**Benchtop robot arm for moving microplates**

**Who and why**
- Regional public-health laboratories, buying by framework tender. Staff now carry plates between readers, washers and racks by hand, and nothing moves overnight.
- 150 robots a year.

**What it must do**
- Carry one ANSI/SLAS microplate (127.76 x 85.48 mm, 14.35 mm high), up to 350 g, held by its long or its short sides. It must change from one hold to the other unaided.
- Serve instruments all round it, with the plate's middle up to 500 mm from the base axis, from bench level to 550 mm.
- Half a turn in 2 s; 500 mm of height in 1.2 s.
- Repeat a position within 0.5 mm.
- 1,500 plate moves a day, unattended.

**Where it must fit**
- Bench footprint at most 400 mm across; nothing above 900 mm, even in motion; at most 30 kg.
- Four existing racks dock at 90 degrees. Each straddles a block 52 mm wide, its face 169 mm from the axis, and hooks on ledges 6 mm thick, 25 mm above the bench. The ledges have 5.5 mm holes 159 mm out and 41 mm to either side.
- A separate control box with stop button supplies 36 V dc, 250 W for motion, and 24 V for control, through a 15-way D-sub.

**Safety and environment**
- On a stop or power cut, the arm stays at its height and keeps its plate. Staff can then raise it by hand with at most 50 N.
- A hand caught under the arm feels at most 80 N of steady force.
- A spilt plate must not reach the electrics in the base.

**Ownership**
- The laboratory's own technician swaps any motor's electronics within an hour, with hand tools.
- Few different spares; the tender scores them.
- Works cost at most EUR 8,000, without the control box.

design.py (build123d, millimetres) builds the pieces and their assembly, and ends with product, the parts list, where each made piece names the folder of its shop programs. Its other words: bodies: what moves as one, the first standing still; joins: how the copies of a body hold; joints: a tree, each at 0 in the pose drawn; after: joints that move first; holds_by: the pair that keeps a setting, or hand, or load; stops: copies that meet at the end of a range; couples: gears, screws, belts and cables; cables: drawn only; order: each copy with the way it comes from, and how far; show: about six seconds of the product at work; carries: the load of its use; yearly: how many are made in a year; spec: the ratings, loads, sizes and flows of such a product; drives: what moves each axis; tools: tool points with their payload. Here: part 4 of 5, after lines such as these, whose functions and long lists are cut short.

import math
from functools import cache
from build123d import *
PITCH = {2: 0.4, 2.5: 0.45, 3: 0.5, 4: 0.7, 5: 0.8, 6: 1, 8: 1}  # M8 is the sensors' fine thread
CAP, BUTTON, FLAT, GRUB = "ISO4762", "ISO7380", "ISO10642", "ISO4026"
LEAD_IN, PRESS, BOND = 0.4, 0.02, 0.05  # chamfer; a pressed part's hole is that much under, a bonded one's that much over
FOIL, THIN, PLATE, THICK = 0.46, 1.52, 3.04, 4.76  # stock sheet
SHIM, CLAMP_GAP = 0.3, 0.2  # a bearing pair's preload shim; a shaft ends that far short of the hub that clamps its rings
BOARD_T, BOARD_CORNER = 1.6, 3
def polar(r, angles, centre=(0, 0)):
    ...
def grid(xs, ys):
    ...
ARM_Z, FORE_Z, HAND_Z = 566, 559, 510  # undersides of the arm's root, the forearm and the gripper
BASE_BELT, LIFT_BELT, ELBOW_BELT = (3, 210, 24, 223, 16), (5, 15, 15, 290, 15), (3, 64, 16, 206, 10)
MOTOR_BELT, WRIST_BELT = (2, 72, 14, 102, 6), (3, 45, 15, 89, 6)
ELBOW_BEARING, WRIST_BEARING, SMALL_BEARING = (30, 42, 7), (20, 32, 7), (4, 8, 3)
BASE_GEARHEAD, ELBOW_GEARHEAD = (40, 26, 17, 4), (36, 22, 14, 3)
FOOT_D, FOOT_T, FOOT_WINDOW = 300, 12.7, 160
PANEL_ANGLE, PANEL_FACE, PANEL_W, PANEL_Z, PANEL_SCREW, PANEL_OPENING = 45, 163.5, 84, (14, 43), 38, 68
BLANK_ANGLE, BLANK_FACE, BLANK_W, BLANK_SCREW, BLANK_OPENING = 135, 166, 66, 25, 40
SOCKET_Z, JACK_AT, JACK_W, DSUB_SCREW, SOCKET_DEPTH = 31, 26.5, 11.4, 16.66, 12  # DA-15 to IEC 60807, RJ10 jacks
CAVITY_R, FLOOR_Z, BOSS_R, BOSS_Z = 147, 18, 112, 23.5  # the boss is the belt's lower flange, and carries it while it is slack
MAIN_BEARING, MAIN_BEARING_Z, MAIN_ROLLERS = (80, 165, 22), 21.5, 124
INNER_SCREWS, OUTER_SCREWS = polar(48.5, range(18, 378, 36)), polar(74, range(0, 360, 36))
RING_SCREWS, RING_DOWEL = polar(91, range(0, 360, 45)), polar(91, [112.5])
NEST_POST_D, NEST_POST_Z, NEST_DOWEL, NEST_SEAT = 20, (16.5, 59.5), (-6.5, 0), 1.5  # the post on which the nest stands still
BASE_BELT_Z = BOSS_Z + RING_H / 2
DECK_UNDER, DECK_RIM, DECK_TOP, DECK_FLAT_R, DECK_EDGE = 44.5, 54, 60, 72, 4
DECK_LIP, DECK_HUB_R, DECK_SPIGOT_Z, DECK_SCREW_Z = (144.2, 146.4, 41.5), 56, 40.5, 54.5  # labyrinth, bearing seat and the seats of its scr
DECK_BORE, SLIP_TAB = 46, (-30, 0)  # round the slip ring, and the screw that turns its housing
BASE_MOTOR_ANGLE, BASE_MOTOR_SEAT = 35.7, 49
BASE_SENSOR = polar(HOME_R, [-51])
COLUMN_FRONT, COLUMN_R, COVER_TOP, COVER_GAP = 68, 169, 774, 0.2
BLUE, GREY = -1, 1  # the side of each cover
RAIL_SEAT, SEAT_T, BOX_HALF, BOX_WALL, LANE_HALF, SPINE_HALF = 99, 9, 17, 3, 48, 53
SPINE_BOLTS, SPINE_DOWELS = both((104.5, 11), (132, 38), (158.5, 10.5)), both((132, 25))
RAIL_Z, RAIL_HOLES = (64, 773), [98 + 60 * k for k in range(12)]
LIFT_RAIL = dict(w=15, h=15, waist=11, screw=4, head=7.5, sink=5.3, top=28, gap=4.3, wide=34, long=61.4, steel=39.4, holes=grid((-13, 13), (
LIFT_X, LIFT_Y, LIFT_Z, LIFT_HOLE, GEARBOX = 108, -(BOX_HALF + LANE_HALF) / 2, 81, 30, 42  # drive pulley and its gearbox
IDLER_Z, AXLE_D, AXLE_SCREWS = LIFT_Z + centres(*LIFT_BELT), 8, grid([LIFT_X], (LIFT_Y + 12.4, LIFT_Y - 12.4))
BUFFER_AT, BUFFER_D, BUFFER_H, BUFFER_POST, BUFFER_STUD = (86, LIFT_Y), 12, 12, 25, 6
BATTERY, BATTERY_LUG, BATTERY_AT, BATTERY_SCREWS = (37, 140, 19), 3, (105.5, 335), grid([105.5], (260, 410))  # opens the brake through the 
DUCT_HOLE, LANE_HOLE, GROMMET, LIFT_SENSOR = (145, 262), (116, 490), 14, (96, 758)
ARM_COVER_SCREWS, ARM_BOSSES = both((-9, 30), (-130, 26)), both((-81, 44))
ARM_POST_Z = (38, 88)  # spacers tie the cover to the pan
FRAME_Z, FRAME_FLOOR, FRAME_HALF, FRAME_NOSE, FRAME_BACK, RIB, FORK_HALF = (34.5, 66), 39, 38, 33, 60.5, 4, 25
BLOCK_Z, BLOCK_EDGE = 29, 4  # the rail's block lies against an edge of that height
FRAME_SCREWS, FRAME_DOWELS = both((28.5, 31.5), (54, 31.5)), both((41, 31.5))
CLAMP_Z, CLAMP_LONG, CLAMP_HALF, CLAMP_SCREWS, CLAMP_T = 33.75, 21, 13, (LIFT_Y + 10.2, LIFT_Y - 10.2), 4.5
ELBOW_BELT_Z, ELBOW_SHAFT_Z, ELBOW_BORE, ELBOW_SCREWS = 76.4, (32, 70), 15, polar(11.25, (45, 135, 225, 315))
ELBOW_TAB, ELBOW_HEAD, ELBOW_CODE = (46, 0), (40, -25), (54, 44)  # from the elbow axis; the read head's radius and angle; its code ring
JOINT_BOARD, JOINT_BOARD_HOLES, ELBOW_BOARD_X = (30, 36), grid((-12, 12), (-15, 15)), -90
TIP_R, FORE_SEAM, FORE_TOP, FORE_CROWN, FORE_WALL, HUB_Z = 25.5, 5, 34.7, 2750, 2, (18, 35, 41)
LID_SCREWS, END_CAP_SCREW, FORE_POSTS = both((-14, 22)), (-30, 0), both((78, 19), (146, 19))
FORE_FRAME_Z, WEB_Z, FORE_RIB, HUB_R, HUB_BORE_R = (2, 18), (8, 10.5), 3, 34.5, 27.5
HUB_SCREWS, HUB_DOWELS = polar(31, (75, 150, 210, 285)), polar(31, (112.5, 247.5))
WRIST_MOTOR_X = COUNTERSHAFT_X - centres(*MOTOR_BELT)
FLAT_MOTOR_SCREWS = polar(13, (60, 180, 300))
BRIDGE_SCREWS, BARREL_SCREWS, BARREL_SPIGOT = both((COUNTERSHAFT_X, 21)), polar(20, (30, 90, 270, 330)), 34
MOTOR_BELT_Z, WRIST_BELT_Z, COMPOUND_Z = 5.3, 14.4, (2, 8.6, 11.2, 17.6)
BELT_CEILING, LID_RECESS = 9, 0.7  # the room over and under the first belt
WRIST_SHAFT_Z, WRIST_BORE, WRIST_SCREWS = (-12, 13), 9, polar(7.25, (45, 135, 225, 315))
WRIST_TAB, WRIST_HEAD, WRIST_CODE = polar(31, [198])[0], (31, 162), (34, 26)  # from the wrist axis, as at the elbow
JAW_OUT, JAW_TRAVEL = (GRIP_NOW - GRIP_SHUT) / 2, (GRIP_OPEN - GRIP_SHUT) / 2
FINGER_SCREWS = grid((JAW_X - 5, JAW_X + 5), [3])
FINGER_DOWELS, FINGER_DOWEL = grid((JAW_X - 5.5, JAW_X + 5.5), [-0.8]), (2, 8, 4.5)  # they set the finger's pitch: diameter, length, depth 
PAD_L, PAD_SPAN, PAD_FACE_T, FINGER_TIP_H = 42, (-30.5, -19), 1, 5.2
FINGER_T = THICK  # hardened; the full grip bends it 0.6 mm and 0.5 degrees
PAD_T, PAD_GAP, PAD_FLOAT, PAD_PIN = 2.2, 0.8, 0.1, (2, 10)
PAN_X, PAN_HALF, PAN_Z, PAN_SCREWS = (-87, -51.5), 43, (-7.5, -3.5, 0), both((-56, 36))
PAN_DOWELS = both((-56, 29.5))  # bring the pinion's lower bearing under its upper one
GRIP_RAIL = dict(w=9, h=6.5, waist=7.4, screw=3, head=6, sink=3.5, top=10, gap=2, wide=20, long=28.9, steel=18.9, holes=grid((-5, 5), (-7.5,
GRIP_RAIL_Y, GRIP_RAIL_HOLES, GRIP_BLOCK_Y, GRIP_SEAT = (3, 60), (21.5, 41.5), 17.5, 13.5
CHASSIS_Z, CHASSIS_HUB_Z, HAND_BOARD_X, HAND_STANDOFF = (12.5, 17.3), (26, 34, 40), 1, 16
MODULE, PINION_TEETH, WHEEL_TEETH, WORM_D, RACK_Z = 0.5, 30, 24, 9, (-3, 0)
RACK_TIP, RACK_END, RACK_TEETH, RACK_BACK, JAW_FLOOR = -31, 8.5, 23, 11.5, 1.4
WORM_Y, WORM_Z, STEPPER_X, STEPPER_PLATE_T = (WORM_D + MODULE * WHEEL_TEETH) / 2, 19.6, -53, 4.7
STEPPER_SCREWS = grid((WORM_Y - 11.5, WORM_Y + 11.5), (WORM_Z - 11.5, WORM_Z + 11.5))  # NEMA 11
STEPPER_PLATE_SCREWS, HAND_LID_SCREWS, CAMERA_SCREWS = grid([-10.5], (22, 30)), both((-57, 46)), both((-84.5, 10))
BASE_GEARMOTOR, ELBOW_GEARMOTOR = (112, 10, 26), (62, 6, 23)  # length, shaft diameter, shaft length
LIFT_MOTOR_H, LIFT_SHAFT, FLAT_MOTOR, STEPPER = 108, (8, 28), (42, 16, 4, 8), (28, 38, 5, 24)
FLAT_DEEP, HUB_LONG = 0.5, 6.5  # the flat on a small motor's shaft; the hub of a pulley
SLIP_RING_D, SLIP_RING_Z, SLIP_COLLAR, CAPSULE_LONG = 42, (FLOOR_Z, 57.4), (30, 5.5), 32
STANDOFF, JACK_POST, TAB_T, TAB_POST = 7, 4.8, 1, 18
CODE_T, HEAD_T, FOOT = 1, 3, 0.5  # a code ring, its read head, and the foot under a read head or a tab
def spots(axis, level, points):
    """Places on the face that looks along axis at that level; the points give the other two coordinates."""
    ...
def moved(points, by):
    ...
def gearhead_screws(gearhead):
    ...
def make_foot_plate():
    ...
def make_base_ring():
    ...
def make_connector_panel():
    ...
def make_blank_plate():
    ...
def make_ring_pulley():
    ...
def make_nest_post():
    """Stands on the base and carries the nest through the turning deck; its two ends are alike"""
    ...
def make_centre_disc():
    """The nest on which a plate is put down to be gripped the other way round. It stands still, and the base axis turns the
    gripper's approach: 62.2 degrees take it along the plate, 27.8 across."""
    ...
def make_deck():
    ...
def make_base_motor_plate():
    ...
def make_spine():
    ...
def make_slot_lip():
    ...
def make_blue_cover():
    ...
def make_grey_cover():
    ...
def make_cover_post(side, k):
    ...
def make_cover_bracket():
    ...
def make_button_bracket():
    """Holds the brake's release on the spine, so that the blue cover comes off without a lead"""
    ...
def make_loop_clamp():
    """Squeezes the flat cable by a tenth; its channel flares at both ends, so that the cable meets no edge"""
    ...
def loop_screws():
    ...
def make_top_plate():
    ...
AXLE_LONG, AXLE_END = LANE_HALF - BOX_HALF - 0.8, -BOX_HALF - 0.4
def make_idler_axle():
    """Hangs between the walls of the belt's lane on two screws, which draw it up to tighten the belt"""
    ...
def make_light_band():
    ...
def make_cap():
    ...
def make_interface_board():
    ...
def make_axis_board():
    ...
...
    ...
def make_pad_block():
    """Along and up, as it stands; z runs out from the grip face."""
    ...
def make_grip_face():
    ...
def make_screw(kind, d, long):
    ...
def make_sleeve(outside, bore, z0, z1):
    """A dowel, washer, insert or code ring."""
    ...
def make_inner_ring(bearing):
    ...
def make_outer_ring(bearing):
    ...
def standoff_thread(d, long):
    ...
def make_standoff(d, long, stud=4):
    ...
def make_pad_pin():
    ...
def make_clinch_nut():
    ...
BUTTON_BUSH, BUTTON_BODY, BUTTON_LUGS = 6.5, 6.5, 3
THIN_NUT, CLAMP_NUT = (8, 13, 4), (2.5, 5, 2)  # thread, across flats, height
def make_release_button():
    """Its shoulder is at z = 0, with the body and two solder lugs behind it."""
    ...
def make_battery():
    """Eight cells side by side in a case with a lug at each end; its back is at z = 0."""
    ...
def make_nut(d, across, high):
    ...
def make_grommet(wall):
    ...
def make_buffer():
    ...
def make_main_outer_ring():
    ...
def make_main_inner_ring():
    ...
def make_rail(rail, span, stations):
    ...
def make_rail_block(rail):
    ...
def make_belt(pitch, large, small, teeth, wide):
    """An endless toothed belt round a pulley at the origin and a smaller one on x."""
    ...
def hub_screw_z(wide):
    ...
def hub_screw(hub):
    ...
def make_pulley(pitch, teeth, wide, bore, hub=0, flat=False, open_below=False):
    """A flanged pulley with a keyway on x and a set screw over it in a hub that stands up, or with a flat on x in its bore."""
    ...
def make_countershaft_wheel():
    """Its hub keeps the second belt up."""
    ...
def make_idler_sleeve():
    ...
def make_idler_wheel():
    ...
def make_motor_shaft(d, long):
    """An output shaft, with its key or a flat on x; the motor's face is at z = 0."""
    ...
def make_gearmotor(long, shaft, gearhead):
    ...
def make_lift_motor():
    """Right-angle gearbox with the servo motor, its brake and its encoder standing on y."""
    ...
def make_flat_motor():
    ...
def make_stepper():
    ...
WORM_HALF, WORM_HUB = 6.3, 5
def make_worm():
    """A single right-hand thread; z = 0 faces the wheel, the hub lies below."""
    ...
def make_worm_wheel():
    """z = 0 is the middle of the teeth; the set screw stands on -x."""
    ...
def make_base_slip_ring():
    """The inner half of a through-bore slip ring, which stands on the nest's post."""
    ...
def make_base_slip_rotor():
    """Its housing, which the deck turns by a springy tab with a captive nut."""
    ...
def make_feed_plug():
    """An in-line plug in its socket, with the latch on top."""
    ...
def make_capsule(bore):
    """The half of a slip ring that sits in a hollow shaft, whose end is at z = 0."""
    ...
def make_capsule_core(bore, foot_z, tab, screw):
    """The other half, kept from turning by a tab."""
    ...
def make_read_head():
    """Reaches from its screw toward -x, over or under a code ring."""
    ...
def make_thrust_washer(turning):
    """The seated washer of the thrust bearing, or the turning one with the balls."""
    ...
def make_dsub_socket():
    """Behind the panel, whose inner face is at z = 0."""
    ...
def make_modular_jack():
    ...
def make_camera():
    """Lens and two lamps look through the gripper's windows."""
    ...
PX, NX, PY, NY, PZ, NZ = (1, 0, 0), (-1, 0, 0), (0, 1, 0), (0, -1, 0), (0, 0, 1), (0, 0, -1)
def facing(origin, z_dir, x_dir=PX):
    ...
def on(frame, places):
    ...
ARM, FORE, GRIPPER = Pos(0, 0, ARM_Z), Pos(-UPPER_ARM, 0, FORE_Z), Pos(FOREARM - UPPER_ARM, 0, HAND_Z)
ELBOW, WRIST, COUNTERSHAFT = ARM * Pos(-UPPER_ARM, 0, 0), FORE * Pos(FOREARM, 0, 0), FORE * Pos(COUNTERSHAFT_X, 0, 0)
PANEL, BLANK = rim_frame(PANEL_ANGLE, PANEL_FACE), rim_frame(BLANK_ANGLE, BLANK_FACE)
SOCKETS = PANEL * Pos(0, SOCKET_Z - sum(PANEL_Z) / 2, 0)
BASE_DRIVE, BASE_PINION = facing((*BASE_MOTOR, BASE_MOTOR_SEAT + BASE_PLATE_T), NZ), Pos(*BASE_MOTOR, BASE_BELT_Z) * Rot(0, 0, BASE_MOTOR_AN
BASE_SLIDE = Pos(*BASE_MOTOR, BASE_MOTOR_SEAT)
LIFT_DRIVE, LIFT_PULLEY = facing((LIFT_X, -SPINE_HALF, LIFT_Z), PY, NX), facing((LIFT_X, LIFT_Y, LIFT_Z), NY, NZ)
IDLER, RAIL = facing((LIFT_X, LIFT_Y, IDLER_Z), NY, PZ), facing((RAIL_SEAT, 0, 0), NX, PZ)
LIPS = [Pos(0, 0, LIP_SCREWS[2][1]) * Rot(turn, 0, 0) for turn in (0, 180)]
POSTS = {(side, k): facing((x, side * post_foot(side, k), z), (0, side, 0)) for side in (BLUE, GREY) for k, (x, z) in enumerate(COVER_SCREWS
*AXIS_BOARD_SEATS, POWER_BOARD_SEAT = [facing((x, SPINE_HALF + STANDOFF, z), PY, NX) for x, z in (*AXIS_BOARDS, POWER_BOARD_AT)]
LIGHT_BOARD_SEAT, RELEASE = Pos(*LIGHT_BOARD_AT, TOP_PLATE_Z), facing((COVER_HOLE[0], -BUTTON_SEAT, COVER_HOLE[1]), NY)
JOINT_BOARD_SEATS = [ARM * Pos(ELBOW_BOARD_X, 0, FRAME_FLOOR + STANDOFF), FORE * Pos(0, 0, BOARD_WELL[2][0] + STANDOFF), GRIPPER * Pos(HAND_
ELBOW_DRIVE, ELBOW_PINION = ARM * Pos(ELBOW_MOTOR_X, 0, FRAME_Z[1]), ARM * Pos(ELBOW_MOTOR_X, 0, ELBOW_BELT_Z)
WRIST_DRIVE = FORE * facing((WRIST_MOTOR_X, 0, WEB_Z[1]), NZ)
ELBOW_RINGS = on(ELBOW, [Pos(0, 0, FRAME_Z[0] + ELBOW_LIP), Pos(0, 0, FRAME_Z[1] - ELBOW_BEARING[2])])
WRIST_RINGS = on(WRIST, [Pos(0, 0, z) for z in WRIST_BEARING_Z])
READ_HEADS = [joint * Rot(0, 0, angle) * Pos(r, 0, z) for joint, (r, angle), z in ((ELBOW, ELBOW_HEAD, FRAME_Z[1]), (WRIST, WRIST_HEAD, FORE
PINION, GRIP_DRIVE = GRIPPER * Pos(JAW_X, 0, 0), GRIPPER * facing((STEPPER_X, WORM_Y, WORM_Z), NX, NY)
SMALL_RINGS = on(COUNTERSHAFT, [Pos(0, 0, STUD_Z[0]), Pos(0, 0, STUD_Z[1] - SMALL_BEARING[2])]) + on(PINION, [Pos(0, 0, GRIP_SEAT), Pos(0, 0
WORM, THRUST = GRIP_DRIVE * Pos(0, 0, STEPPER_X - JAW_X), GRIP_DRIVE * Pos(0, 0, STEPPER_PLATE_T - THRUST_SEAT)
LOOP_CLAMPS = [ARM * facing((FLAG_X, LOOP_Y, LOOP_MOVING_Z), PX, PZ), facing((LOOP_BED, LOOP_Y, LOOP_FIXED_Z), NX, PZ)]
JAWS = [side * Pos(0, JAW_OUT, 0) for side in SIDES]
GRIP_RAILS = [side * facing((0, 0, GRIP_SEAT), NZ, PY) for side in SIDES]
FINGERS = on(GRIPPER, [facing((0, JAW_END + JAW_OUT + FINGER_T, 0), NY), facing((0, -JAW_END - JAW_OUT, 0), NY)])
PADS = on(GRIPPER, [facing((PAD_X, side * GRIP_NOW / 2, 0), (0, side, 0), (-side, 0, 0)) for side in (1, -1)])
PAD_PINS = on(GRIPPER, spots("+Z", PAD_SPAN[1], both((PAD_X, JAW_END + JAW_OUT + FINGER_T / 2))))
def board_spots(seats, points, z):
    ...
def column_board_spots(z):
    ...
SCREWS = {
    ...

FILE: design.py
    "Wrist motor screw": (BUTTON, 3, 5, on(WRIST_DRIVE, spots("+Z", WEB_Z[1] - BELT_CEILING, FLAT_MOTOR_SCREWS))),
    "Stud screw": (CAP, 2, 5, on(COUNTERSHAFT, spots("-Z", STUD_Z[0] - 0.3, [(0, 0)]))),
    "Bridge screw": (CAP, 3, 10, on(FORE, spots("+Z", STUD_Z[3], BRIDGE_SCREWS))),
    "Wrist sensor screw": (CAP, 2, 6, [READ_HEADS[1] * Pos(0, 0, HEAD_T)]),
    "Wrist tab screw": (CAP, 2.5, 6, on(WRIST, spots("+Z", FORE_FRAME_Z[1] + FOOT + TAB_T, [WRIST_TAB]))),
    "Wrist board screw": (CAP, 2.5, 5, board_spots(JOINT_BOARD_SEATS[1:2], JOINT_BOARD_HOLES, BOARD_T)),
    "Fore lid screw": (FLAT, 2.5, 10, on(FORE, spots("-Z", 0, [*LID_SCREWS, END_CAP_SCREW]))),

    "Fore cover screw": (FLAT, 2.5, 25, on(FORE, spots("-Z", 0, FORE_POSTS))),
    "Wrist pulley screw": (CAP, 2.5, 6, on(WRIST, spots("+Z", WRIST_WEB_Z, WRIST_SCREWS))),
    "Chassis screw": (CAP, 2.5, 16, on(GRIPPER, spots("-Z", CHASSIS_HUB_Z[0], WRIST_SCREWS))),
    "Grip rail screw": (CAP, 3, 8, board_spots(GRIP_RAILS, grid(GRIP_RAIL_HOLES, [0]), GRIP_RAIL["h"] - GRIP_RAIL["sink"])),
    "Stepper screw": (CAP, 2.5, 8, on(GRIPPER, spots("-X", STEPPER_X - STEPPER_PLATE_T, STEPPER_SCREWS))),
    "Stepper plate screw": (CAP, 3, 10, on(GRIPPER, spots("-X", STEPPER_X - STEPPER_PLATE_T, STEPPER_PLATE_SCREWS))),
    "Worm screw": (GRUB, 3, 3, on(WORM, spots("+X", STEPPER[2] / 2 - FLAT_DEEP + 3, [(0, -WORM_HALF - WORM_HUB / 2)]))),
    "Worm wheel screw": (GRUB, 3, 3, on(PINION, spots("-X", -PINION_FLAT[0] - 3, [(0, WHEEL_SCREW_Z)]))),
    "Camera screw": (CAP, 2, 8, on(GRIPPER, spots("-Z", CHASSIS_Z[0], CAMERA_SCREWS))),
    "Gripper lid screw": (CAP, 2.5, 10, on(GRIPPER, spots("-Z", CHASSIS_Z[0], HAND_LID_SCREWS))),
    "Gripper board screw": (CAP, 2.5, 5, on(GRIPPER, spots("-Z", HAND_BOARD_Z, hand_board_holes()[:2]))),
    "Housing screw": (FLAT, 2.5, 14, on(GRIPPER, spots("-Z", 0, hand_board_holes()[2:]))),
    "Gripper pan screw": (FLAT, 3, 25, on(GRIPPER, spots("-Z", PAN_Z[0], PAN_SCREWS))),
    "Jaw screw": (BUTTON, 3, 4, [at for jaw in JAWS for at in on(jaw, spots("-Z", JAW_FACE - JAW_FLOOR, jaw_screws()))]),
    "Finger screw": (BUTTON, 3, 10, [at for jaw in JAWS for at in on(jaw, jaw_end(FINGER_SCREWS, FINGER_T))]),
}


def fitted(name):
    *size, places = SCREWS[name]
    return [at * make_screw(*size) for at in places]


if __name__ == "__main__":
    assembly = Compound(children=[
        Pos() * make_foot_plate(),  # Foot plate-1
        Pos() * make_base_ring(),  # Base ring-1
        Pos(0, 0, BOSS_Z) * make_ring_pulley(),  # Ring pulley-1
        Pos(*RING_DOWEL[0], BOSS_Z - 8) * make_sleeve(6, 0, 0, 16),  # Ring dowel-1
        Pos(0, 0, MAIN_BEARING_Z) * make_main_outer_ring(),  # Main bearing outer ring-1
        Pos() * make_nest_post(),  # Nest post-1
        *[Pos(*NEST_DOWEL, z) * make_sleeve(3, 0, 0, 8) for z in (FOOT_T, NEST_POST_Z[1] - 5)],  # Nest dowel
        Pos() * make_centre_disc(),  # Centre disc-1
        Pos() * make_base_slip_ring(),  # Base slip ring-1
        PANEL * make_connector_panel(),  # Connector panel-1
        BLANK * make_blank_plate(),  # Blank plate-1
        SOCKETS * make_dsub_socket(),  # Power socket-1
        *[SOCKETS * Pos(x, 0, THIN) * make_standoff(3, JACK_POST, 6) for x in (-DSUB_SCREW, DSUB_SCREW)],  # Jack post
        *[SOCKETS * Pos(x, 0, 0) * make_modular_jack() for x in (-JACK_AT, JACK_AT)],  # Data jack
        SOCKETS * Pos(0, 0, -SOCKET_DEPTH - BOARD_T) * make_interface_board(),  # Interface board-1
        Pos(0, 0, MAIN_BEARING_Z) * make_main_inner_ring(),  # Main bearing inner ring-1
        Pos() * make_base_slip_rotor(),  # Base slip rotor-1
        Pos() * make_deck(),  # Deck-1
        Pos() * make_feed_plug(),  # Feed plug-1
        BASE_SLIDE * make_base_motor_plate(),  # Base motor plate-1
        BASE_DRIVE * make_gearmotor(*BASE_GEARMOTOR[:2], BASE_GEARHEAD),  # Base motor-1
        BASE_DRIVE * Rot(0, 0, -BASE_MOTOR_ANGLE) * make_motor_shaft(*BASE_GEARMOTOR[1:]),  # Base motor shaft-1
        BASE_PINION * make_pulley(3, BASE_BELT[2], BASE_BELT[4], BASE_GEARMOTOR[1], 20, open_below=True),  # Base pinion-1
        Location((0, 0, BASE_BELT_Z), BASE_MOTOR_ANGLE) * make_belt(*BASE_BELT),  # Base belt-1
        Pos(*BASE_SENSOR[0], FLOOR_Z + 3.2) * make_sleeve(8, 0, 0, 50),  # Base home sensor-1
        facing((*BASE_SENSOR[0], DECK_UNDER), NZ) * make_nut(*THIN_NUT),  # Sensor nut-1
        *[Pos(x, y, DECK_TOP - 11) * make_sleeve(4, 0, 0, 20) for x, y in SPINE_DOWELS],  # Spine dowel
        Pos() * make_spine(),  # Spine-1
        *[facing((DUCT_HOLE[0], side * BOX_HALF, DUCT_HOLE[1]), (0, side, 0)) * make_grommet(BOX_WALL) for side in (GREY, BLUE)],  # Duct grommet
        facing((LANE_HOLE[0], SPINE_HALF, LANE_HOLE[1]), PY) * make_grommet(SPINE_HALF - LANE_HALF),  # Lane grommet-1
        *[at * make_loop_clamp() for at in LOOP_CLAMPS],  # Loop clamp
        RAIL * make_rail(LIFT_RAIL, RAIL_Z, RAIL_HOLES),  # Lift rail-1
        Pos(*BUFFER_AT, DECK_TOP) * make_standoff(4, BUFFER_POST, BUFFER_STUD),  # Buffer post-1
        Pos(*BUFFER_AT, DECK_TOP + BUFFER_POST) * make_buffer(),  # Buffer-1
        facing((*BUFFER_AT, COVER_TOP), NZ) * make_buffer(),  # Buffer-2
        LIFT_DRIVE * make_lift_motor(),  # Lift motor-1
        LIFT_DRIVE * Rot(0, 0, -90) * make_motor_shaft(*LIFT_SHAFT),  # Lift motor shaft-1
        LIFT_PULLEY * make_pulley(5, LIFT_BELT[1], LIFT_BELT[4], LIFT_SHAFT[0], 18),  # Lift pulley-1
        facing((LIFT_X, LIFT_Y, LIFT_Z), PY, PZ) * make_belt(*LIFT_BELT),  # Lift belt-1
        IDLER * make_idler_sleeve(),  # Idler sleeve-1
        IDLER * make_idler_wheel(),  # Idler wheel-1
        facing((LIFT_X, AXLE_END, IDLER_Z), NY) * make_idler_axle(),  # Idler axle-1
        Pos(0, 0, COVER_TOP) * make_top_plate(),  # Top plate-1
        facing((LIFT_SENSOR[0], LANE_HALF - 0.5, LIFT_SENSOR[1]), PY) * make_sleeve(8, 0, 0, 30),  # Lift home sensor-1
        facing((LIFT_SENSOR[0], SPINE_HALF, LIFT_SENSOR[1]), PY) * make_nut(*THIN_NUT),  # Sensor nut-2
        *[at * make_standoff(3, STANDOFF) for at in column_board_spots(-STANDOFF)],  # Column standoff
        *[at * make_axis_board() for at in AXIS_BOARD_SEATS],  # Axis board
        POWER_BOARD_SEAT * make_power_board(),  # Power board-1
        LIGHT_BOARD_SEAT * make_light_board(),  # Light board-1
        *[at * make_slot_lip() for at in LIPS],  # Slot lip
        Pos() * make_cover_bracket(),  # Cover bracket-1
        POSTS[BLUE, 0] * facing((0, 0, -PLATE), NZ) * make_clinch_nut(),  # Bracket nut-1
        Pos() * make_button_bracket(),  # Button bracket-1
        RELEASE * make_release_button(),  # Release button-1
        RELEASE * Location((0, 0, THIN), 30) * make_nut(*THIN_NUT),  # Button nut-1
        facing((BATTERY_AT[0], -SPINE_HALF, BATTERY_AT[1]), NY) * make_battery(),  # Battery-1
        Pos() * make_blue_cover(),  # Blue cover-1
        Pos() * make_grey_cover(),  # Grey cover-1
        POSTS[BLUE, 0] * make_cover_post(BLUE, 0),  # Lower blue post-1
        POSTS[BLUE, 1] * make_cover_post(BLUE, 1),  # Middle blue post-1
        POSTS[BLUE, 2] * make_cover_post(BLUE, 2),  # Upper blue post-1
        POSTS[GREY, 0] * make_cover_post(GREY, 0),  # Lower grey post-1
        POSTS[GREY, 1] * make_cover_post(GREY, 1),  # Middle grey post-1
        POSTS[GREY, 2] * make_cover_post(GREY, 2),  # Upper grey post-1
        Pos(0, 0, COVER_TOP) * make_light_band(),  # Light band-1
        Pos() * make_cap(),  # Cap-1
        RAIL * Pos(ARM_Z + BLOCK_Z, 0, 0) * make_rail_block(LIFT_RAIL),  # Lift block-1
        ARM * make_carriage(),  # Carriage-1
        ARM * facing((BELT_LAND, LIFT_Y, CLAMP_Z), NX, PZ) * make_belt_clamp(),  # Belt clamp-1
        ARM * make_lift_flag(),  # Lift flag-1
        *[at * make_nut(*CLAMP_NUT) for at in on(LOOP_CLAMPS[0], spots("-Z", -THIN, loop_screws()))],  # Flag clamp nut
        *[ARM * Pos(x, y, FRAME_Z[0] - 6) * make_sleeve(4, 0, 0, 12) for x, y in FRAME_DOWELS],  # Frame dowel
        ARM * make_arm_frame(),  # Arm frame-1
        ELBOW_DRIVE * make_elbow_motor_plate(),  # Elbow motor plate-1
        ELBOW_DRIVE * Rot(0, 0, 90) * make_gearmotor(*ELBOW_GEARMOTOR[:2], ELBOW_GEARHEAD),  # Elbow motor-1
        ELBOW_DRIVE * make_motor_shaft(*ELBOW_GEARMOTOR[1:]),  # Elbow motor shaft-1
        ELBOW_PINION * make_pulley(3, ELBOW_BELT[2], ELBOW_BELT[4], ELBOW_GEARMOTOR[1], 13),  # Elbow pinion-1
        ELBOW * Pos(0, 0, ELBOW_BELT_Z) * make_belt(*ELBOW_BELT),  # Elbow belt-1
        *[at * make_outer_ring(ELBOW_BEARING) for at in ELBOW_RINGS],  # Elbow outer ring
        ELBOW_RINGS[0] * Pos(0, 0, ELBOW_BEARING[2]) * make_elbow_spacer(),  # Elbow spacer-1
        *[at * make_inner_ring(ELBOW_BEARING) for at in ELBOW_RINGS],  # Elbow inner ring
        *[at * make_read_head() for at in READ_HEADS],  # Read head
        ELBOW * Pos(*ELBOW_TAB, FRAME_Z[1]) * make_standoff(3, TAB_POST),  # Tab post-1
        ELBOW * Pos(0, 0, ELBOW_SHAFT_Z[1]) * make_capsule_core(ELBOW_BORE, FRAME_Z[1] + TAB_POST - ELBOW_SHAFT_Z[1], ELBOW_TAB, 3),  # Elbow slip core-1
        ELBOW * Pos(0, 0, ELBOW_SHAFT_Z[1]) * make_capsule(ELBOW_BORE),  # Elbow slip ring-1
        *[at * make_standoff(2.5, STANDOFF) for at in board_spots(JOINT_BOARD_SEATS[:2], JOINT_BOARD_HOLES, -STANDOFF)],  # Board standoff
        *[at * make_joint_board() for at in JOINT_BOARD_SEATS],  # Joint board
        ARM * make_arm_pan(),  # Arm pan-1
        ARM * make_arm_cover(),  # Arm cover-1
        *[at * make_sleeve(4, 3, -4, 0) for at in on(ARM, spots("-Z", ARM_POST_Z[1], ARM_BOSSES))],  # Arm insert
        *[at * make_standoff(3, ARM_POST_Z[1] - ARM_POST_Z[0]) for at in on(ARM, spots("-Z", ARM_POST_Z[1], ARM_BOSSES))],  # Arm post
        ELBOW * Pos(0, 0, ELBOW_SHAFT_Z[0]) * make_elbow_shaft(),  # Elbow shaft-1
        ELBOW_RINGS[0] * Pos(0, 0, ELBOW_BEARING[2]) * make_elbow_sleeve(),  # Elbow sleeve-1
        ELBOW_RINGS[1] * make_sleeve(land(ELBOW_BEARING), ELBOW_BEARING[0] + 0.1, -SHIM, 0),  # Elbow shim-1
        ELBOW * make_elbow_pulley(),  # Elbow pulley-1
        *[ELBOW * Pos(0, 0, z) * make_elbow_flange() for z in (ELBOW_TEETH_Z[0] - FOIL, ELBOW_TEETH_Z[1])],  # Elbow flange
        ELBOW * Pos(0, 0, ELBOW_CODE_Z) * make_sleeve(*ELBOW_CODE, 0, CODE_T),  # Elbow code ring-1
        FORE * make_elbow_collar(),  # Elbow collar-1
        FORE * make_fore_frame(),  # Fore frame-1
        *[FORE * Pos(x, y, HUB_Z[0] - 4) * make_sleeve(3, 0, 0, 8) for x, y in HUB_DOWELS],  # Collar dowel
        WRIST * make_wrist_barrel(),  # Wrist barrel-1
        *[at * make_outer_ring(WRIST_BEARING) for at in WRIST_RINGS],  # Wrist outer ring
        *[at * make_inner_ring(WRIST_BEARING) for at in WRIST_RINGS],  # Wrist inner ring
        WRIST_DRIVE * make_flat_motor(),  # Wrist motor-1
        WRIST_DRIVE * make_motor_shaft(*FLAT_MOTOR[2:]),  # Wrist motor shaft-1
        FORE * Pos(WRIST_MOTOR_X, 0, MOTOR_BELT_Z) * make_pulley(2, MOTOR_BELT[2], MOTOR_BELT[4], FLAT_MOTOR[2] + BOND, flat=True),  # Wrist pinion-1
        COUNTERSHAFT * Location((0, 0, MOTOR_BELT_Z), 180) * make_belt(*MOTOR_BELT),  # Wrist motor belt-1
        COUNTERSHAFT * make_compound_pulley(),  # Compound pulley-1
        COUNTERSHAFT * make_countershaft_wheel(),  # Countershaft wheel-1
        COUNTERSHAFT * make_countershaft_stud(),  # Countershaft stud-1
        SMALL_RINGS[0] * Pos(0, 0, SMALL_BEARING[2]) * make_stud_sleeve(),  # Stud sleeve-1
        COUNTERSHAFT * Pos(0, 0, STUD_Z[0] - 0.3) * make_sleeve(5, 2.2, 0, 0.3),  # Stud washer-1
        COUNTERSHAFT * Pos(0, 0, STUD_Z[2]) * make_countershaft_bridge(),  # Countershaft bridge-1
        *[at * make_outer_ring(SMALL_BEARING) for at in SMALL_RINGS],  # Small outer ring
        *[at * make_inner_ring(SMALL_BEARING) for at in SMALL_RINGS],  # Small inner ring
        WRIST * Location((0, 0, WRIST_BELT_Z), 180) * make_belt(*WRIST_BELT),  # Wrist belt-1
        WRIST * Pos(0, 0, WRIST_SHAFT_Z[1]) * make_capsule_core(WRIST_BORE, FORE_FRAME_Z[1] - WRIST_SHAFT_Z[1], WRIST_TAB, 2.5),  # Wrist slip core-1
        WRIST * Pos(0, 0, WRIST_SHAFT_Z[1]) * make_capsule(WRIST_BORE),  # Wrist slip ring-1
        FORE * make_fore_cover(),  # Fore cover-1
        *[at * make_sleeve(3.5, 2.5, -4, 0) for at in on(FORE, spots("-Z", FORE_FRAME_Z[1], FORE_POSTS))],  # Fore insert
        FORE * make_fore_end_cap(),  # Fore end cap-1
        FORE * make_fore_lid(),  # Fore lid-1
        WRIST * Pos(0, 0, WRIST_SHAFT_Z[0]) * make_wrist_shaft(),  # Wrist shaft-1
        WRIST * make_wrist_pulley(),  # Wrist pulley-1
        *[WRIST * Pos(0, 0, z) * make_wrist_flange() for z in (WRIST_TEETH_Z[0] - FOIL, WRIST_TEETH_Z[1])],  # Wrist flange
        WRIST * Pos(0, 0, WRIST_CODE_Z) * make_sleeve(*WRIST_CODE, 0, CODE_T),  # Wrist code ring-1
        WRIST_RINGS[0] * Pos(0, 0, WRIST_BEARING[2]) * make_wrist_sleeve(),  # Wrist sleeve-1
        WRIST_RINGS[1] * make_sleeve(land(WRIST_BEARING), WRIST_BEARING[0] + 0.1, -SHIM, 0),  # Wrist shim-1
        GRIPPER * make_hand_chassis(),  # Gripper chassis-1
        *[at * make_rail(GRIP_RAIL, GRIP_RAIL_Y, GRIP_RAIL_HOLES) for at in GRIP_RAILS],  # Grip rail
        *[at * Pos(GRIP_BLOCK_Y + JAW_OUT, 0, 0) * make_rail_block(GRIP_RAIL) for at in GRIP_RAILS],  # Grip block
        GRIPPER * facing((STEPPER_X - STEPPER_PLATE_T, 0, 0), PX, PY) * make_stepper_plate(),  # Stepper plate-1
        GRIP_DRIVE * make_stepper(),  # Grip motor-1
        GRIP_DRIVE * make_motor_shaft(*STEPPER[2:]),  # Grip motor shaft-1
        THRUST * make_thrust_washer(False),  # Thrust seat-1
        THRUST * make_thrust_washer(True),  # Thrust race-1
        WORM * make_worm(),  # Worm-1
        PINION * Pos(0, 0, WORM_Z) * make_worm_wheel(),  # Worm wheel-1
        PINION * make_grip_pinion(),  # Grip pinion-1
        GRIPPER * make_camera(),  # Camera-1
        *[at * make_standoff(2.5, HAND_STANDOFF) for at in on(GRIPPER, spots("-Z", CHASSIS_HUB_Z[0], hand_board_holes()))],  # Gripper standoff
        GRIPPER * make_hand_lid(),  # Gripper lid-1
        *[at * make_sleeve(3.5, 2.5, -4, 0) for at in on(GRIPPER, spots("-Z", CHASSIS_Z[1], HAND_LID_SCREWS))],  # Gripper insert
        GRIPPER * make_hand_housing(),  # Gripper housing-1
        GRIPPER * make_hand_pan(),  # Gripper pan-1
        *[GRIPPER * Pos(x, y, CHASSIS_Z[1] - 20) * make_sleeve(3, 0, 0, 20) for x, y in PAN_DOWELS],  # Pan dowel
        *[at * make_jaw() for at in JAWS],  # Jaw
        *[at * make_sleeve(FINGER_DOWEL[0], 0, 0, FINGER_DOWEL[1]) for jaw in JAWS for at in on(jaw, jaw_end(FINGER_DOWELS, -FINGER_DOWEL[2]))],  # Finger dowel
        *[at * make_finger() for at in FINGERS],  # Finger
        *[at * Pos(0, 0, PAD_FACE_T) * make_pad_block() for at in PADS],  # Pad block
        *[at * make_grip_face() for at in PADS],  # Grip face
        *[at * make_pad_pin() for at in PAD_PINS],  # Pad pin
        *fitted("Foot screw"),  # Foot screw
        *fitted("Ring pulley screw"),  # Ring pulley screw
        *fitted("Home flag screw"),  # Home flag screw
        *fitted("Slip ring screw"),  # Slip ring screw
        *fitted("Nest post screw"),  # Nest post screw
        *fitted("Slip tab screw"),  # Slip tab screw
        *fitted("Main bearing screw"),  # Main bearing screw
        *fitted("Panel screw"),  # Panel screw
        *fitted("Spine bolt"),  # Spine bolt
        *fitted("Deck screw"),  # Deck screw
        *fitted("Disc screw"),  # Disc screw
        *fitted("Base gearhead screw"),  # Base gearhead screw
        *fitted("Base pinion screw"),  # Base pinion screw
        *fitted("Base drive screw"),  # Base drive screw
        *fitted("Jack screw"),  # Jack screw
        *fitted("Rail screw"),  # Rail screw
        *fitted("Lift pulley screw"),  # Lift pulley screw
        *fitted("Lift drive screw"),  # Lift drive screw
        *fitted("Top plate screw"),  # Top plate screw
        *fitted("Tension screw"),  # Tension screw
        *fitted("Lip screw"),  # Lip screw
        *fitted("Bracket screw"),  # Bracket screw
        *fitted("Button bracket screw"),  # Button bracket screw
        *fitted("Battery screw"),  # Battery screw
        *fitted("Flag clamp screw"),  # Flag clamp screw
        *fitted("Lane clamp screw"),  # Lane clamp screw
        *fitted("Column board screw"),  # Column board screw
        *fitted("Lower blue screw"),  # Lower blue screw
        *fitted("Middle blue screw"),  # Middle blue screw
        *fitted("Upper blue screw"),  # Upper blue screw
        *fitted("Lower grey screw"),  # Lower grey screw
        *fitted("Middle grey screw"),  # Middle grey screw
        *fitted("Upper grey screw"),  # Upper grey screw
        *fitted("Cap screw"),  # Cap screw
        *fitted("Carriage screw"),  # Carriage screw
        *fitted("Belt clamp screw"),  # Belt clamp screw
        *fitted("Flag screw"),  # Flag screw
        *fitted("Arm frame screw"),  # Arm frame screw
        *fitted("Elbow gearhead screw"),  # Elbow gearhead screw
        *fitted("Elbow pinion screw"),  # Elbow pinion screw
        *fitted("Elbow drive screw"),  # Elbow drive screw
        *fitted("Elbow sensor screw"),  # Elbow sensor screw
        *fitted("Elbow tab screw"),  # Elbow tab screw
        *fitted("Elbow board screw"),  # Elbow board screw
        *fitted("Arm pan screw"),  # Arm pan screw
        *fitted("Arm cover screw"),  # Arm cover screw
        *fitted("Collar screw"),  # Collar screw
        *fitted("Elbow pulley screw"),  # Elbow pulley screw
        *fitted("Fore frame screw"),  # Fore frame screw
        *fitted("Barrel screw"),  # Barrel screw
        *fitted("Barrel yoke screw"),  # Barrel yoke screw
        *fitted("Wrist motor screw"),  # Wrist motor screw
        *fitted("Stud screw"),  # Stud screw
        *fitted("Bridge screw"),  # Bridge screw
        *fitted("Wrist sensor screw"),  # Wrist sensor screw
        *fitted("Wrist tab screw"),  # Wrist tab screw
        *fitted("Wrist board screw"),  # Wrist board screw
        *fitted("Fore lid screw"),  # Fore lid screw
        *fitted("Fore cover screw"),  # Fore cover screw
        *fitted("Wrist pulley screw"),  # Wrist pulley screw
        *fitted("Chassis screw"),  # Chassis screw
        *fitted("Grip rail screw"),  # Grip rail screw
        *fitted("Stepper screw"),  # Stepper screw
        *fitted("Stepper plate screw"),  # Stepper plate screw
        *fitted("Worm screw"),  # Worm screw
        *fitted("Worm wheel screw"),  # Worm wheel screw
        *fitted("Camera screw"),  # Camera screw
        *fitted("Gripper lid screw"),  # Gripper lid screw
        *fitted("Gripper board screw"),  # Gripper board screw
        *fitted("Housing screw"),  # Housing screw
        *fitted("Gripper pan screw"),  # Gripper pan screw
        *fitted("Jaw screw"),  # Jaw screw
        *fitted("Finger screw"),  # Finger screw
    ])


# ---------------------------------------------------------------- product
ALU, EXTRUDED, STAINLESS, STEEL = "aluminium 6061-T6", "aluminium 6063-T6", "stainless steel 304", "mild steel S235"
SHEET_ALU, FREE_STAINLESS = "aluminium 5052-H32", "stainless steel 303"
LIGHT_GREY, WARM_GREY, GLOSS_BLUE, BLACK = "#a6a8a4 paint", "#c3bfb6 paint", "#2f6cc0 paint", "black paint"
FORM = {2: "2GT", 3: "AT3", 5: "5M"}


def made(folder, material, finish="aluminium"):
    return {"folder": folder, "material": material, "finish": finish}


def unit(name, grams, finish="steel", material="steel C45", **more):
    return {"bought": name, "grams": grams, "finish": finish, "material": material, **more}


def threads(places, d, depth, male=False):
    return [{"male": male, "d": d, "pitch": PITCH[d], "from": list(at.position), "to": list((at * Pos(0, 0, -depth)).position)} for at in places]


def standoff(d, long, stud=4):
    return unit(f"hex standoff M{d} x {long}, male-female", round(0.02 * d * d * long, 1), "brass", "brass C360",
                threads=threads([Pos()], d, stud, True) + threads([Pos(0, 0, long)], d, standoff_thread(d, long)))


def shim(bearing):
    """Picked at assembly, from 0.2 to 0.4, so that the pair runs without play."""
    return unit(f"inner-ring shim {bearing[0]} x {land(bearing)} x {SHIM}", 0.4)


def belt(pitch, large, small, teeth, wide):
    cord = "steel" if pitch > 2 else "glass"
    return unit(f"timing belt {pitch * teeth}-{FORM[pitch]}-{wide}, {cord} cord", round(0.0008 * pitch * pitch * teeth * wide), "black rubber", "rubber", flexible=True)


def pulley(pitch, teeth, wide, grams, hub=0):
    return unit(f"timing pulley {teeth}-{FORM[pitch]}-{wide}" + ", keyed" * bool(hub), grams, "aluminium", ALU, threads=threads(spots("+X", hub / 2, [(0, hub_screw_z(wide))]), hub_screw(hub), hub / 2 - 2) if hub else [])


def gearhead_threads(gearhead):
    return threads(spots("+Z", 0, gearhead_screws(gearhead)), gearhead[3], gearhead[3] + 4)


def copies(*names):
    """A name alone stands for all copies of a screw, or for the only copy of a piece; (name, 1, 2) for those copies."""
    found = []
    for name, *numbers in [(n,) if isinstance(n, str) else n for n in names]:
        found += [f"{name}-{k}" for k in numbers or range(1, len(SCREWS[name][3]) + 1 if name in SCREWS else 2)]
    return found


def put(way, *names, travel=60, **more):
    return {"put": copies(*names), "from": list(way), "travel": travel, **more}


def screw_in(name, *numbers):
    """One step for each way that these screws come from."""
    *_, long, places = SCREWS[name]
    ways = {}
    for k in numbers or range(1, len(places) + 1):
        ways.setdefault(tuple(round(v, 4) + 0.0 for v in Plane(places[k - 1]).z_dir), []).append(k)
    return [put(way, (name, *ks), travel=long + 10) for way, ks in ways.items()]

def group(name, way, first, *steps, travel=120):
    return [{"group": name, "steps": [{"put": copies(*first)}, *steps]}, {"put": ["@" + name], "from": list(way), "travel": travel}]


def wound(name, how="wound"):
    return {"put": copies(name), "in_place": how}


def joined(kind, host, *names):
    return [[copy, copies(host)[0], kind] for copy in copies(*names)]


def hinge(name, carrier, at, axis=PZ, moves=None):
    return {"name": name, "type": "hinge", "on": carrier, "moves": moves or name, "at": list(at.position), "axis": list(axis)}


MAIN = "crossed roller bearing 80 x 165 x 22, bolted, sealed"
# Their backlash is 0.1 mm at the tool from the base, and 0.3 mm from the elbow, which its read head sees and the drive takes out
BASE_SERVO = "brushless servo gearmotor 40 mm, 36 V 60 W, precision planetary 10:1, 5 arcmin, 780 N radial, keyed shaft, with Hall sensors and encoder"
LIFT_SERVO = "brushless servo gearmotor 40 mm, 36 V 100 W, right-angle gearbox 5:1, keyed shaft, with spring-applied brake 24 V 6 W, Hall sensors and encoder"
ELBOW_SERVO = "brushless servo gearmotor 36 mm, 36 V 40 W, precision planetary 10:1, 10 arcmin, keyed shaft, with encoder"
WRIST_SERVO = "flat brushless servo motor 42 mm, 36 V 30 W, with encoder"
GRIP_STEPPER = "stepper motor NEMA 11, 0.67 A 3 W, with encoder"
WORM_SET = "worm and wheel set 24:1, module 0.5, self-locking"
BASE_RING, ELBOW_RING, WRIST_RING = "through-bore slip ring 20 x 42, 14 ways, 3 A", "capsule slip ring 15 mm, 12 ways, 2 A", "capsule slip ring 9 mm, 12 ways, 1 A"
LIFT_GUIDE, GRIP_GUIDE, IDLER_UNIT = "profile rail guide 15, 709 long", "miniature rail guide 9, 57 long", "toothed idler pulley 15-5M-15 with ball bearings"
THRUST_UNIT, SENSOR = "thrust ball bearing F5-10M, 5 x 10 x 4", "inductive proximity sensor M8 x {}, 10-30 V"
PANEL_OUT, BLANK_OUT = [(*polar(1, [a])[0], 0) for a in (PANEL_ANGLE, BLANK_ANGLE)]
BRIGHT = ["Panel screw", "Finger screw", *[f"{level} {colour} screw" for level in ("Lower", "Middle", "Upper") for colour in ("blue", "grey")]]
FOUR, TWELVE, HANDS = (1, 2, 3, 4), range(1, 13), ((1, "far"), (2, "near"))

PIECES = {
    "Foot plate": made("foot_plate", STEEL, BLACK),
    "Base ring": made("base_ring", ALU, WARM_GREY),
    "Ring pulley": made("ring_pulley", ALU),
    "Connector panel": made("connector_panel", STAINLESS, "stainless steel"),
    "Blank plate": made("blank_plate", SHEET_ALU, WARM_GREY),
    "Deck": made("deck", ALU, WARM_GREY),
    "Centre disc": made("centre_disc", ALU, WARM_GREY),
    "Nest post": made("nest_post", FREE_STAINLESS, "stainless steel"),
    "Base motor plate": made("base_motor_plate", ALU),
    "Spine": made("spine", EXTRUDED, "black anodised"),
    "Idler axle": made("idler_axle", FREE_STAINLESS, "stainless steel"),
    "Top plate": made("top_plate", STAINLESS, "stainless steel"),
    "Slot lip": made("slot_lip", EXTRUDED),
    "Cover bracket": made("cover_bracket", SHEET_ALU),
    "Button bracket": made("button_bracket", SHEET_ALU),
    "Loop clamp": made("loop_clamp", "PA12", "black plastic"),
    "Blue cover": made("blue_cover", "ABS", GLOSS_BLUE),
    "Grey cover": made("grey_cover", "ABS", LIGHT_GREY),
    **{f"{level} {colour} post": made(f"{level.lower()}_{colour}_post", "ABS", finish) for colour, finish in (("blue", "#2f6cc0 plastic"), ("grey", "#a6a8a4 plastic")) for level in ("Lower", "Middle", "Upper")},
    "Light band": made("light_band", "acrylic", "#bfb872 plastic"),
    "Cap": made("cap", "PA12", LIGHT_GREY),
    "Carriage": made("carriage", ALU, "black anodised"),
    "Belt clamp": made("belt_clamp", ALU),
    "Lift flag": made("lift_flag", "steel DC01", "blackened steel"),
    "Arm frame": made("arm_frame", ALU),
    "Elbow motor plate": made("elbow_motor_plate", SHEET_ALU),
    "Arm pan": made("arm_pan", "ABS", LIGHT_GREY),
    "Arm cover": made("arm_cover", "ABS", LIGHT_GREY),
    "Elbow shaft": made("elbow_shaft", FREE_STAINLESS, "stainless steel"),
    "Elbow spacer": made("elbow_spacer", ALU),
    "Elbow sleeve": made("elbow_sleeve", FREE_STAINLESS, "stainless steel"),
    "Elbow pulley": made("elbow_pulley", ALU),
    "Elbow flange": made("elbow_flange", STAINLESS, "stainless steel"),
    "Elbow collar": made("elbow_collar", ALU),
    "Fore frame": made("fore_frame", ALU),
    "Wrist barrel": made("wrist_barrel", ALU),
    "Compound pulley": made("compound_pulley", ALU),
    "Countershaft stud": made("countershaft_stud", FREE_STAINLESS, "stainless steel"),
    "Stud sleeve": made("stud_sleeve", FREE_STAINLESS, "stainless steel"),
    "Countershaft bridge": made("countershaft_bridge", SHEET_ALU),
    "Fore cover": made("fore_cover", "PA12", LIGHT_GREY),
    "Fore end cap": made("fore_end_cap", "PA12", LIGHT_GREY),
    "Fore lid": made("fore_lid", "PA12", LIGHT_GREY),
    "Wrist shaft": made("wrist_shaft", FREE_STAINLESS, "stainless steel"),
    "Wrist sleeve": made("wrist_sleeve", FREE_STAINLESS, "stainless steel"),
    "Wrist pulley": made("wrist_pulley", ALU),
    "Wrist flange": made("wrist_flange", STAINLESS, "stainless steel"),
    "Gripper chassis": made("hand_chassis", ALU),
    "Stepper plate": made("stepper_plate", ALU),
    "Grip pinion": made("grip_pinion", FREE_STAINLESS, "stainless steel"),
    "Gripper lid": made("hand_lid", "PA12", LIGHT_GREY),
    "Gripper housing": made("hand_housing", "PA12", LIGHT_GREY),
    "Gripper pan": made("hand_pan", ALU),
    "Jaw": made("jaw", "aluminium 7075-T6"),
    "Finger": made("finger", "stainless steel 420", "stainless steel"),
    "Pad block": made("pad_block", ALU),
    "Grip face": made("grip_face", "rubber NBR", "#c4c4be plastic"),
    **{f"{kind} board": made(f"{kind.lower()}_board", "FR4", "green plastic") for kind in ("Interface", "Axis", "Joint", "Light", "Power")},
    "Main bearing outer ring": unit(MAIN, 1479),
    "Main bearing inner ring": unit(MAIN, 1121, threads=threads(spots("+Z", MAIN_BEARING[2], INNER_SCREWS), 5, MAIN_BEARING[2])),
    "Elbow outer ring": unit("ball bearing 6806-2RS, 30 x 42 x 7", 16), "Elbow inner ring": unit("ball bearing 6806-2RS, 30 x 42 x 7", 9),
    "Wrist outer ring": {"bought": "BEARING 6804"}, "Wrist inner ring": {"bought": "BEARING 6804"},
    "Small outer ring": unit("ball bearing MR84-ZZ, 4 x 8 x 3", 0.4), "Small inner ring": unit("ball bearing MR84-ZZ, 4 x 8 x 3", 0.2),
    "Lift rail": unit(LIFT_GUIDE, 1027),
    "Lift block": unit(LIFT_GUIDE, 180, threads=threads(spots("+Z", LIFT_RAIL["top"], LIFT_RAIL["holes"]), 4, LIFT_RAIL["deep"])),
    "Grip rail": unit(GRIP_GUIDE, 21),
    "Grip block": unit(GRIP_GUIDE, 16, threads=threads(spots("+Z", GRIP_RAIL["top"], GRIP_RAIL["holes"]), 3, GRIP_RAIL["deep"])),
    "Thrust seat": unit(THRUST_UNIT, 0.5), "Thrust race": unit(THRUST_UNIT, 0.8),
    "Base motor": unit(BASE_SERVO, 650, BLACK, threads=gearhead_threads(BASE_GEARHEAD)), "Base motor shaft": unit(BASE_SERVO, 25),
    "Lift motor": unit(LIFT_SERVO, 1050, BLACK), "Lift motor shaft": unit(LIFT_SERVO, 20),
    "Elbow motor": unit(ELBOW_SERVO, 290, BLACK, threads=gearhead_threads(ELBOW_GEARHEAD)), "Elbow motor shaft": unit(ELBOW_SERVO, 10),
    "Wrist motor": unit(WRIST_SERVO, 75, threads=threads(spots("+Z", 0, FLAT_MOTOR_SCREWS), 3, 5)), "Wrist motor shaft": unit(WRIST_SERVO, 3),
    "Grip motor": unit(GRIP_STEPPER, 115, BLACK, threads=threads(spots("+Z", 0, moved(STEPPER_SCREWS, (-WORM_Y, -WORM_Z))), 2.5, 4)), "Grip motor shaft": unit(GRIP_STEPPER, 6),
    "Worm": unit(WORM_SET, 6, threads=threads(spots("+X", WORM_D / 2 + MODULE, [(0, -WORM_HALF - WORM_HUB / 2)]), 3, 3)),
    "Worm wheel": unit(WORM_SET, 6, "brass", "phosphor bronze", threads=threads(spots("-X", -4.7, [(0, WHEEL_SCREW_Z - WORM_Z)]), 3, 3)),
    "Base pinion": pulley(3, BASE_BELT[2], BASE_BELT[4], 18, 20), "Lift pulley": pulley(5, LIFT_BELT[1], LIFT_BELT[4], 20, 18),
    "Elbow pinion": pulley(3, ELBOW_BELT[2], ELBOW_BELT[4], 7, 13), "Wrist pinion": pulley(2, MOTOR_BELT[2], MOTOR_BELT[4], 1),
    "Countershaft wheel": pulley(2, MOTOR_BELT[1], MOTOR_BELT[4], 27),
    "Idler sleeve": unit(IDLER_UNIT, 10), "Idler wheel": unit(IDLER_UNIT, 12, "aluminium", ALU),
    "Base belt": belt(*BASE_BELT), "Lift belt": belt(*LIFT_BELT), "Elbow belt": belt(*ELBOW_BELT), "Wrist motor belt": belt(*MOTOR_BELT), "Wrist belt": belt(*WRIST_BELT),
    "Base slip ring": unit(BASE_RING, 30, "aluminium", ALU, threads=threads(spots("+X", SLIP_COLLAR[0] / 2, [(0, FLOOR_Z + SLIP_COLLAR[1] / 2)]), 3, 5)),
    "Base slip rotor": unit(BASE_RING, 50, "black plastic", "PC", threads=threads(spots("+Z", DECK_SPIGOT_Z, [SLIP_TAB]), 3, 4)),
    "Feed plug": unit("in-line plug and socket, keyed and latched, 8 ways, 8.5 A", 4, "black plastic", "PA6"),
    "Elbow slip ring": unit(ELBOW_RING, 8, "black plastic", "PC"), "Elbow slip core": unit(ELBOW_RING, 8),
    "Wrist slip ring": unit(WRIST_RING, 3, "black plastic", "PC"), "Wrist slip core": unit(WRIST_RING, 4),
    "Base home sensor": unit(SENSOR.format(50), 14, threads=threads([Pos(0, 0, 50)], 8, 50, True)),
    "Lift home sensor": unit(SENSOR.format(30), 9, threads=threads([Pos(0, 0, 30)], 8, 30, True)),
    "Read head": unit("read head of an absolute magnetic ring encoder, 16 bit, PWM output, 5 V", 1, "black plastic", "PA6"),
    **{f"{joint} code ring": unit(f"magnetic code ring {bore} x {outside} x {CODE_T}, two tracks", grams, "blackened steel") for joint, (outside, bore), grams in (("Elbow", ELBOW_CODE, 5), ("Wrist", WRIST_CODE, 2.5))},
    "Camera": unit("barcode camera module with two lamps, 24 V 1 W, RS-485", 8, "black plastic", "PC", threads=threads(spots("-Z", CHASSIS_Z[1], CAMERA_SCREWS), 2, 5)),
    "Power socket": unit("D-sub socket, 15 ways, 5 A", 9, threads=threads(spots("+Z", 0, grid((-DSUB_SCREW, DSUB_SCREW), [0])), 3, 5)),
    "Data jack": unit("modular jack 4P4C", 2, "black plastic", "PA6"),
    "Buffer": unit(f"polyurethane buffer {BUFFER_D} x {BUFFER_H}, 85 Shore A, with M4 stud", 3, "black rubber", "rubber", threads=threads([Pos()], 4, BUFFER_STUD, True)),
    "Buffer post": standoff(4, BUFFER_POST, BUFFER_STUD),
    "Battery": unit("lithium battery pack 24 V 1.4 Ah, 8 cells CR123A, in a case with two lugs, with lead", 160, "black plastic", "PC"),
    "Release button": unit("push button M8 x 1, momentary, 1 NO, 30 V 1 A", 3, "black plastic", "PA6", threads=threads([Pos(0, 0, BUTTON_BUSH)], 8, BUTTON_BUSH, True)),
    "Duct grommet": unit("rubber grommet 14 x 3", 1, "black rubber", "rubber"), "Lane grommet": unit("rubber grommet 14 x 5", 1, "black rubber", "rubber"),
    "Jack post": standoff(3, JACK_POST, 6), "Column standoff": standoff(3, STANDOFF), "Tab post": standoff(3, TAB_POST), "Arm post": standoff(3, ARM_POST_Z[1] - ARM_POST_Z[0]),
    "Board standoff": standoff(2.5, STANDOFF), "Gripper standoff": standoff(2.5, HAND_STANDOFF),
    "Ring dowel": {"bought": "ISO2338 6x16"}, "Spine dowel": {"bought": "ISO2338 4x20"}, "Frame dowel": {"bought": "ISO2338 4x12"},
    "Nest dowel": {"bought": "ISO2338 3x8"}, "Collar dowel": {"bought": "ISO2338 3x8"}, "Pan dowel": {"bought": "ISO2338 3x20"}, "Finger dowel": {"bought": "ISO2338 2x8"},
    "Pad pin": unit("headed hinge pin {} m6 x {}".format(*PAD_PIN), 0.3, "stainless steel", STAINLESS),
    "Sensor nut": {"bought": "ISO4035 M8x1"}, "Button nut": {"bought": "ISO4035 M8x1"}, "Flag clamp nut": {"bought": "ISO4032 M2.5"},
    "Stud washer": {"bought": "ISO7089 M2"}, "Bracket nut": {"bought": "CLINCH M4"},
    "Elbow shim": shim(ELBOW_BEARING), "Wrist shim": shim(WRIST_BEARING),
    "Arm insert": {"bought": "INSERT M3x4"}, "Fore insert": {"bought": "INSERT M2.5x4"}, "Gripper insert": {"bought": "INSERT M2.5x4"},
    **{name: {"bought": f"{kind} M{d}x{long}", **({"finish": "stainless steel"} if name in BRIGHT else {})} for name, (kind, d, long, _) in SCREWS.items()},
}

BODIES = {
    "base": copies("Foot plate"),
    "turntable": copies(
        "Main bearing inner ring", "Base slip rotor", "Deck", "Feed plug", "Base motor plate", "Base motor", "Base belt", "Base home sensor", ("Sensor nut", 1, 2),
        ("Spine dowel", 1, 2), "Spine", ("Duct grommet", 1, 2), "Lane grommet", ("Loop clamp", 2), "Lift rail", "Buffer post", ("Buffer", 1, 2), "Lift motor", "Lift belt", "Idler sleeve", "Idler axle", "Top plate", "Lift home sensor",
        ("Column standoff", *TWELVE), ("Axis board", 1, 2), "Power board", "Light board", ("Slot lip", 1, 2), "Cover bracket", "Bracket nut", "Blue cover", "Grey cover", "Light band", "Cap",
        *[f"{level} {colour} {part}" for level in ("Lower", "Middle", "Upper") for colour in ("blue", "grey") for part in ("post", "screw")],
        "Spine bolt", "Deck screw", "Slip tab screw", "Base gearhead screw", "Base drive screw", "Jack screw", "Rail screw", "Lift drive screw", "Top plate screw", "Tension screw",
        "Button bracket", "Release button", "Button nut", "Button bracket screw", "Battery", "Battery screw", "Lane clamp screw", "Lip screw", "Bracket screw", "Column board screw", "Cap screw"),
    "base pinion": copies("Base motor shaft", "Base pinion", "Base pinion screw"),
    "lift pulley": copies("Lift motor shaft", "Lift pulley", "Lift pulley screw"),
    "idler": copies("Idler wheel"),
    "upper arm": copies(
        "Lift block", "Carriage", "Belt clamp", "Lift flag", "Loop clamp", ("Flag clamp nut", 1, 2), ("Frame dowel", 1, 2), "Arm frame", "Elbow motor plate", "Elbow motor", "Elbow belt",
        ("Elbow outer ring", 1, 2), "Elbow spacer", "Read head", "Tab post", "Elbow slip core", ("Board standoff", *FOUR), "Joint board", "Arm pan", "Arm cover", ("Arm insert", 1, 2), ("Arm post", 1, 2),
        "Carriage screw", "Belt clamp screw", "Flag screw", "Flag clamp screw", "Arm frame screw", "Elbow gearhead screw", "Elbow drive screw", "Elbow sensor screw",
        "Elbow tab screw", "Elbow board screw", "Arm pan screw", "Arm cover screw"),
    "elbow pinion": copies("Elbow motor shaft", "Elbow pinion", "Elbow pinion screw"),
    "forearm": copies(
        "Elbow shaft", ("Elbow inner ring", 1, 2), "Elbow sleeve", "Elbow shim", "Elbow pulley", ("Elbow flange", 1, 2), "Elbow code ring", "Elbow slip ring",
        "Elbow collar", ("Collar dowel", 1, 2), "Fore frame", "Wrist barrel", ("Wrist outer ring", 1, 2),
        "Wrist motor", "Wrist motor belt", "Wrist belt", "Countershaft stud", "Stud sleeve", "Stud washer", "Countershaft bridge", ("Small inner ring", 1, 2), ("Read head", 2),
        "Wrist slip core", ("Board standoff", 5, 6, 7, 8), ("Joint board", 2), "Fore cover", ("Fore insert", *FOUR), "Fore end cap", "Fore lid",
        "Collar screw", "Elbow pulley screw", "Fore frame screw", "Barrel screw", "Barrel yoke screw", "Wrist motor screw", "Stud screw", "Bridge screw", "Wrist sensor screw",
        "Wrist tab screw", "Wrist board screw", "Fore lid screw", "Fore cover screw"),
    "wrist pinion": copies("Wrist motor shaft", "Wrist pinion"),
    "countershaft": copies("Compound pulley", "Countershaft wheel", ("Small outer ring", 1, 2)),
    "gripper": copies(
        "Wrist shaft", ("Wrist inner ring", 1, 2), "Wrist sleeve", "Wrist shim", "Wrist pulley", ("Wrist flange", 1, 2), "Wrist code ring", "Wrist slip ring",
        "Gripper chassis", ("Pan dowel", 1, 2), ("Grip rail", 1, 2), "Stepper plate", "Thrust seat", "Grip motor",
        ("Small outer ring", 3, 4), "Camera", ("Gripper standoff", *FOUR), ("Joint board", 3), "Gripper lid", ("Gripper insert", 1, 2), "Gripper housing", "Gripper pan",
        "Wrist pulley screw", "Chassis screw", "Grip rail screw", "Stepper screw", "Stepper plate screw", "Camera screw", "Gripper lid screw", "Gripper board screw",
        "Housing screw", "Gripper pan screw"),
    "worm": copies("Grip motor shaft", "Thrust race", "Worm", "Worm screw"),
    "grip pinion": copies("Grip pinion", "Worm wheel", "Worm wheel screw", ("Small inner ring", 3, 4)),
    **{f"{side} jaw": copies(*[(piece, k) for piece in ("Grip block", "Jaw", "Finger")], ("Jaw screw", *range(4 * k - 3, 4 * k + 1)), *[(piece, 2 * k - 1, 2 * k) for piece in ("Finger dowel", "Finger screw")]) for k, side in HANDS},
    **{f"{side} pad": copies(*[(piece, k) for piece in ("Pad block", "Grip face", "Pad pin")]) for k, side in HANDS},
}
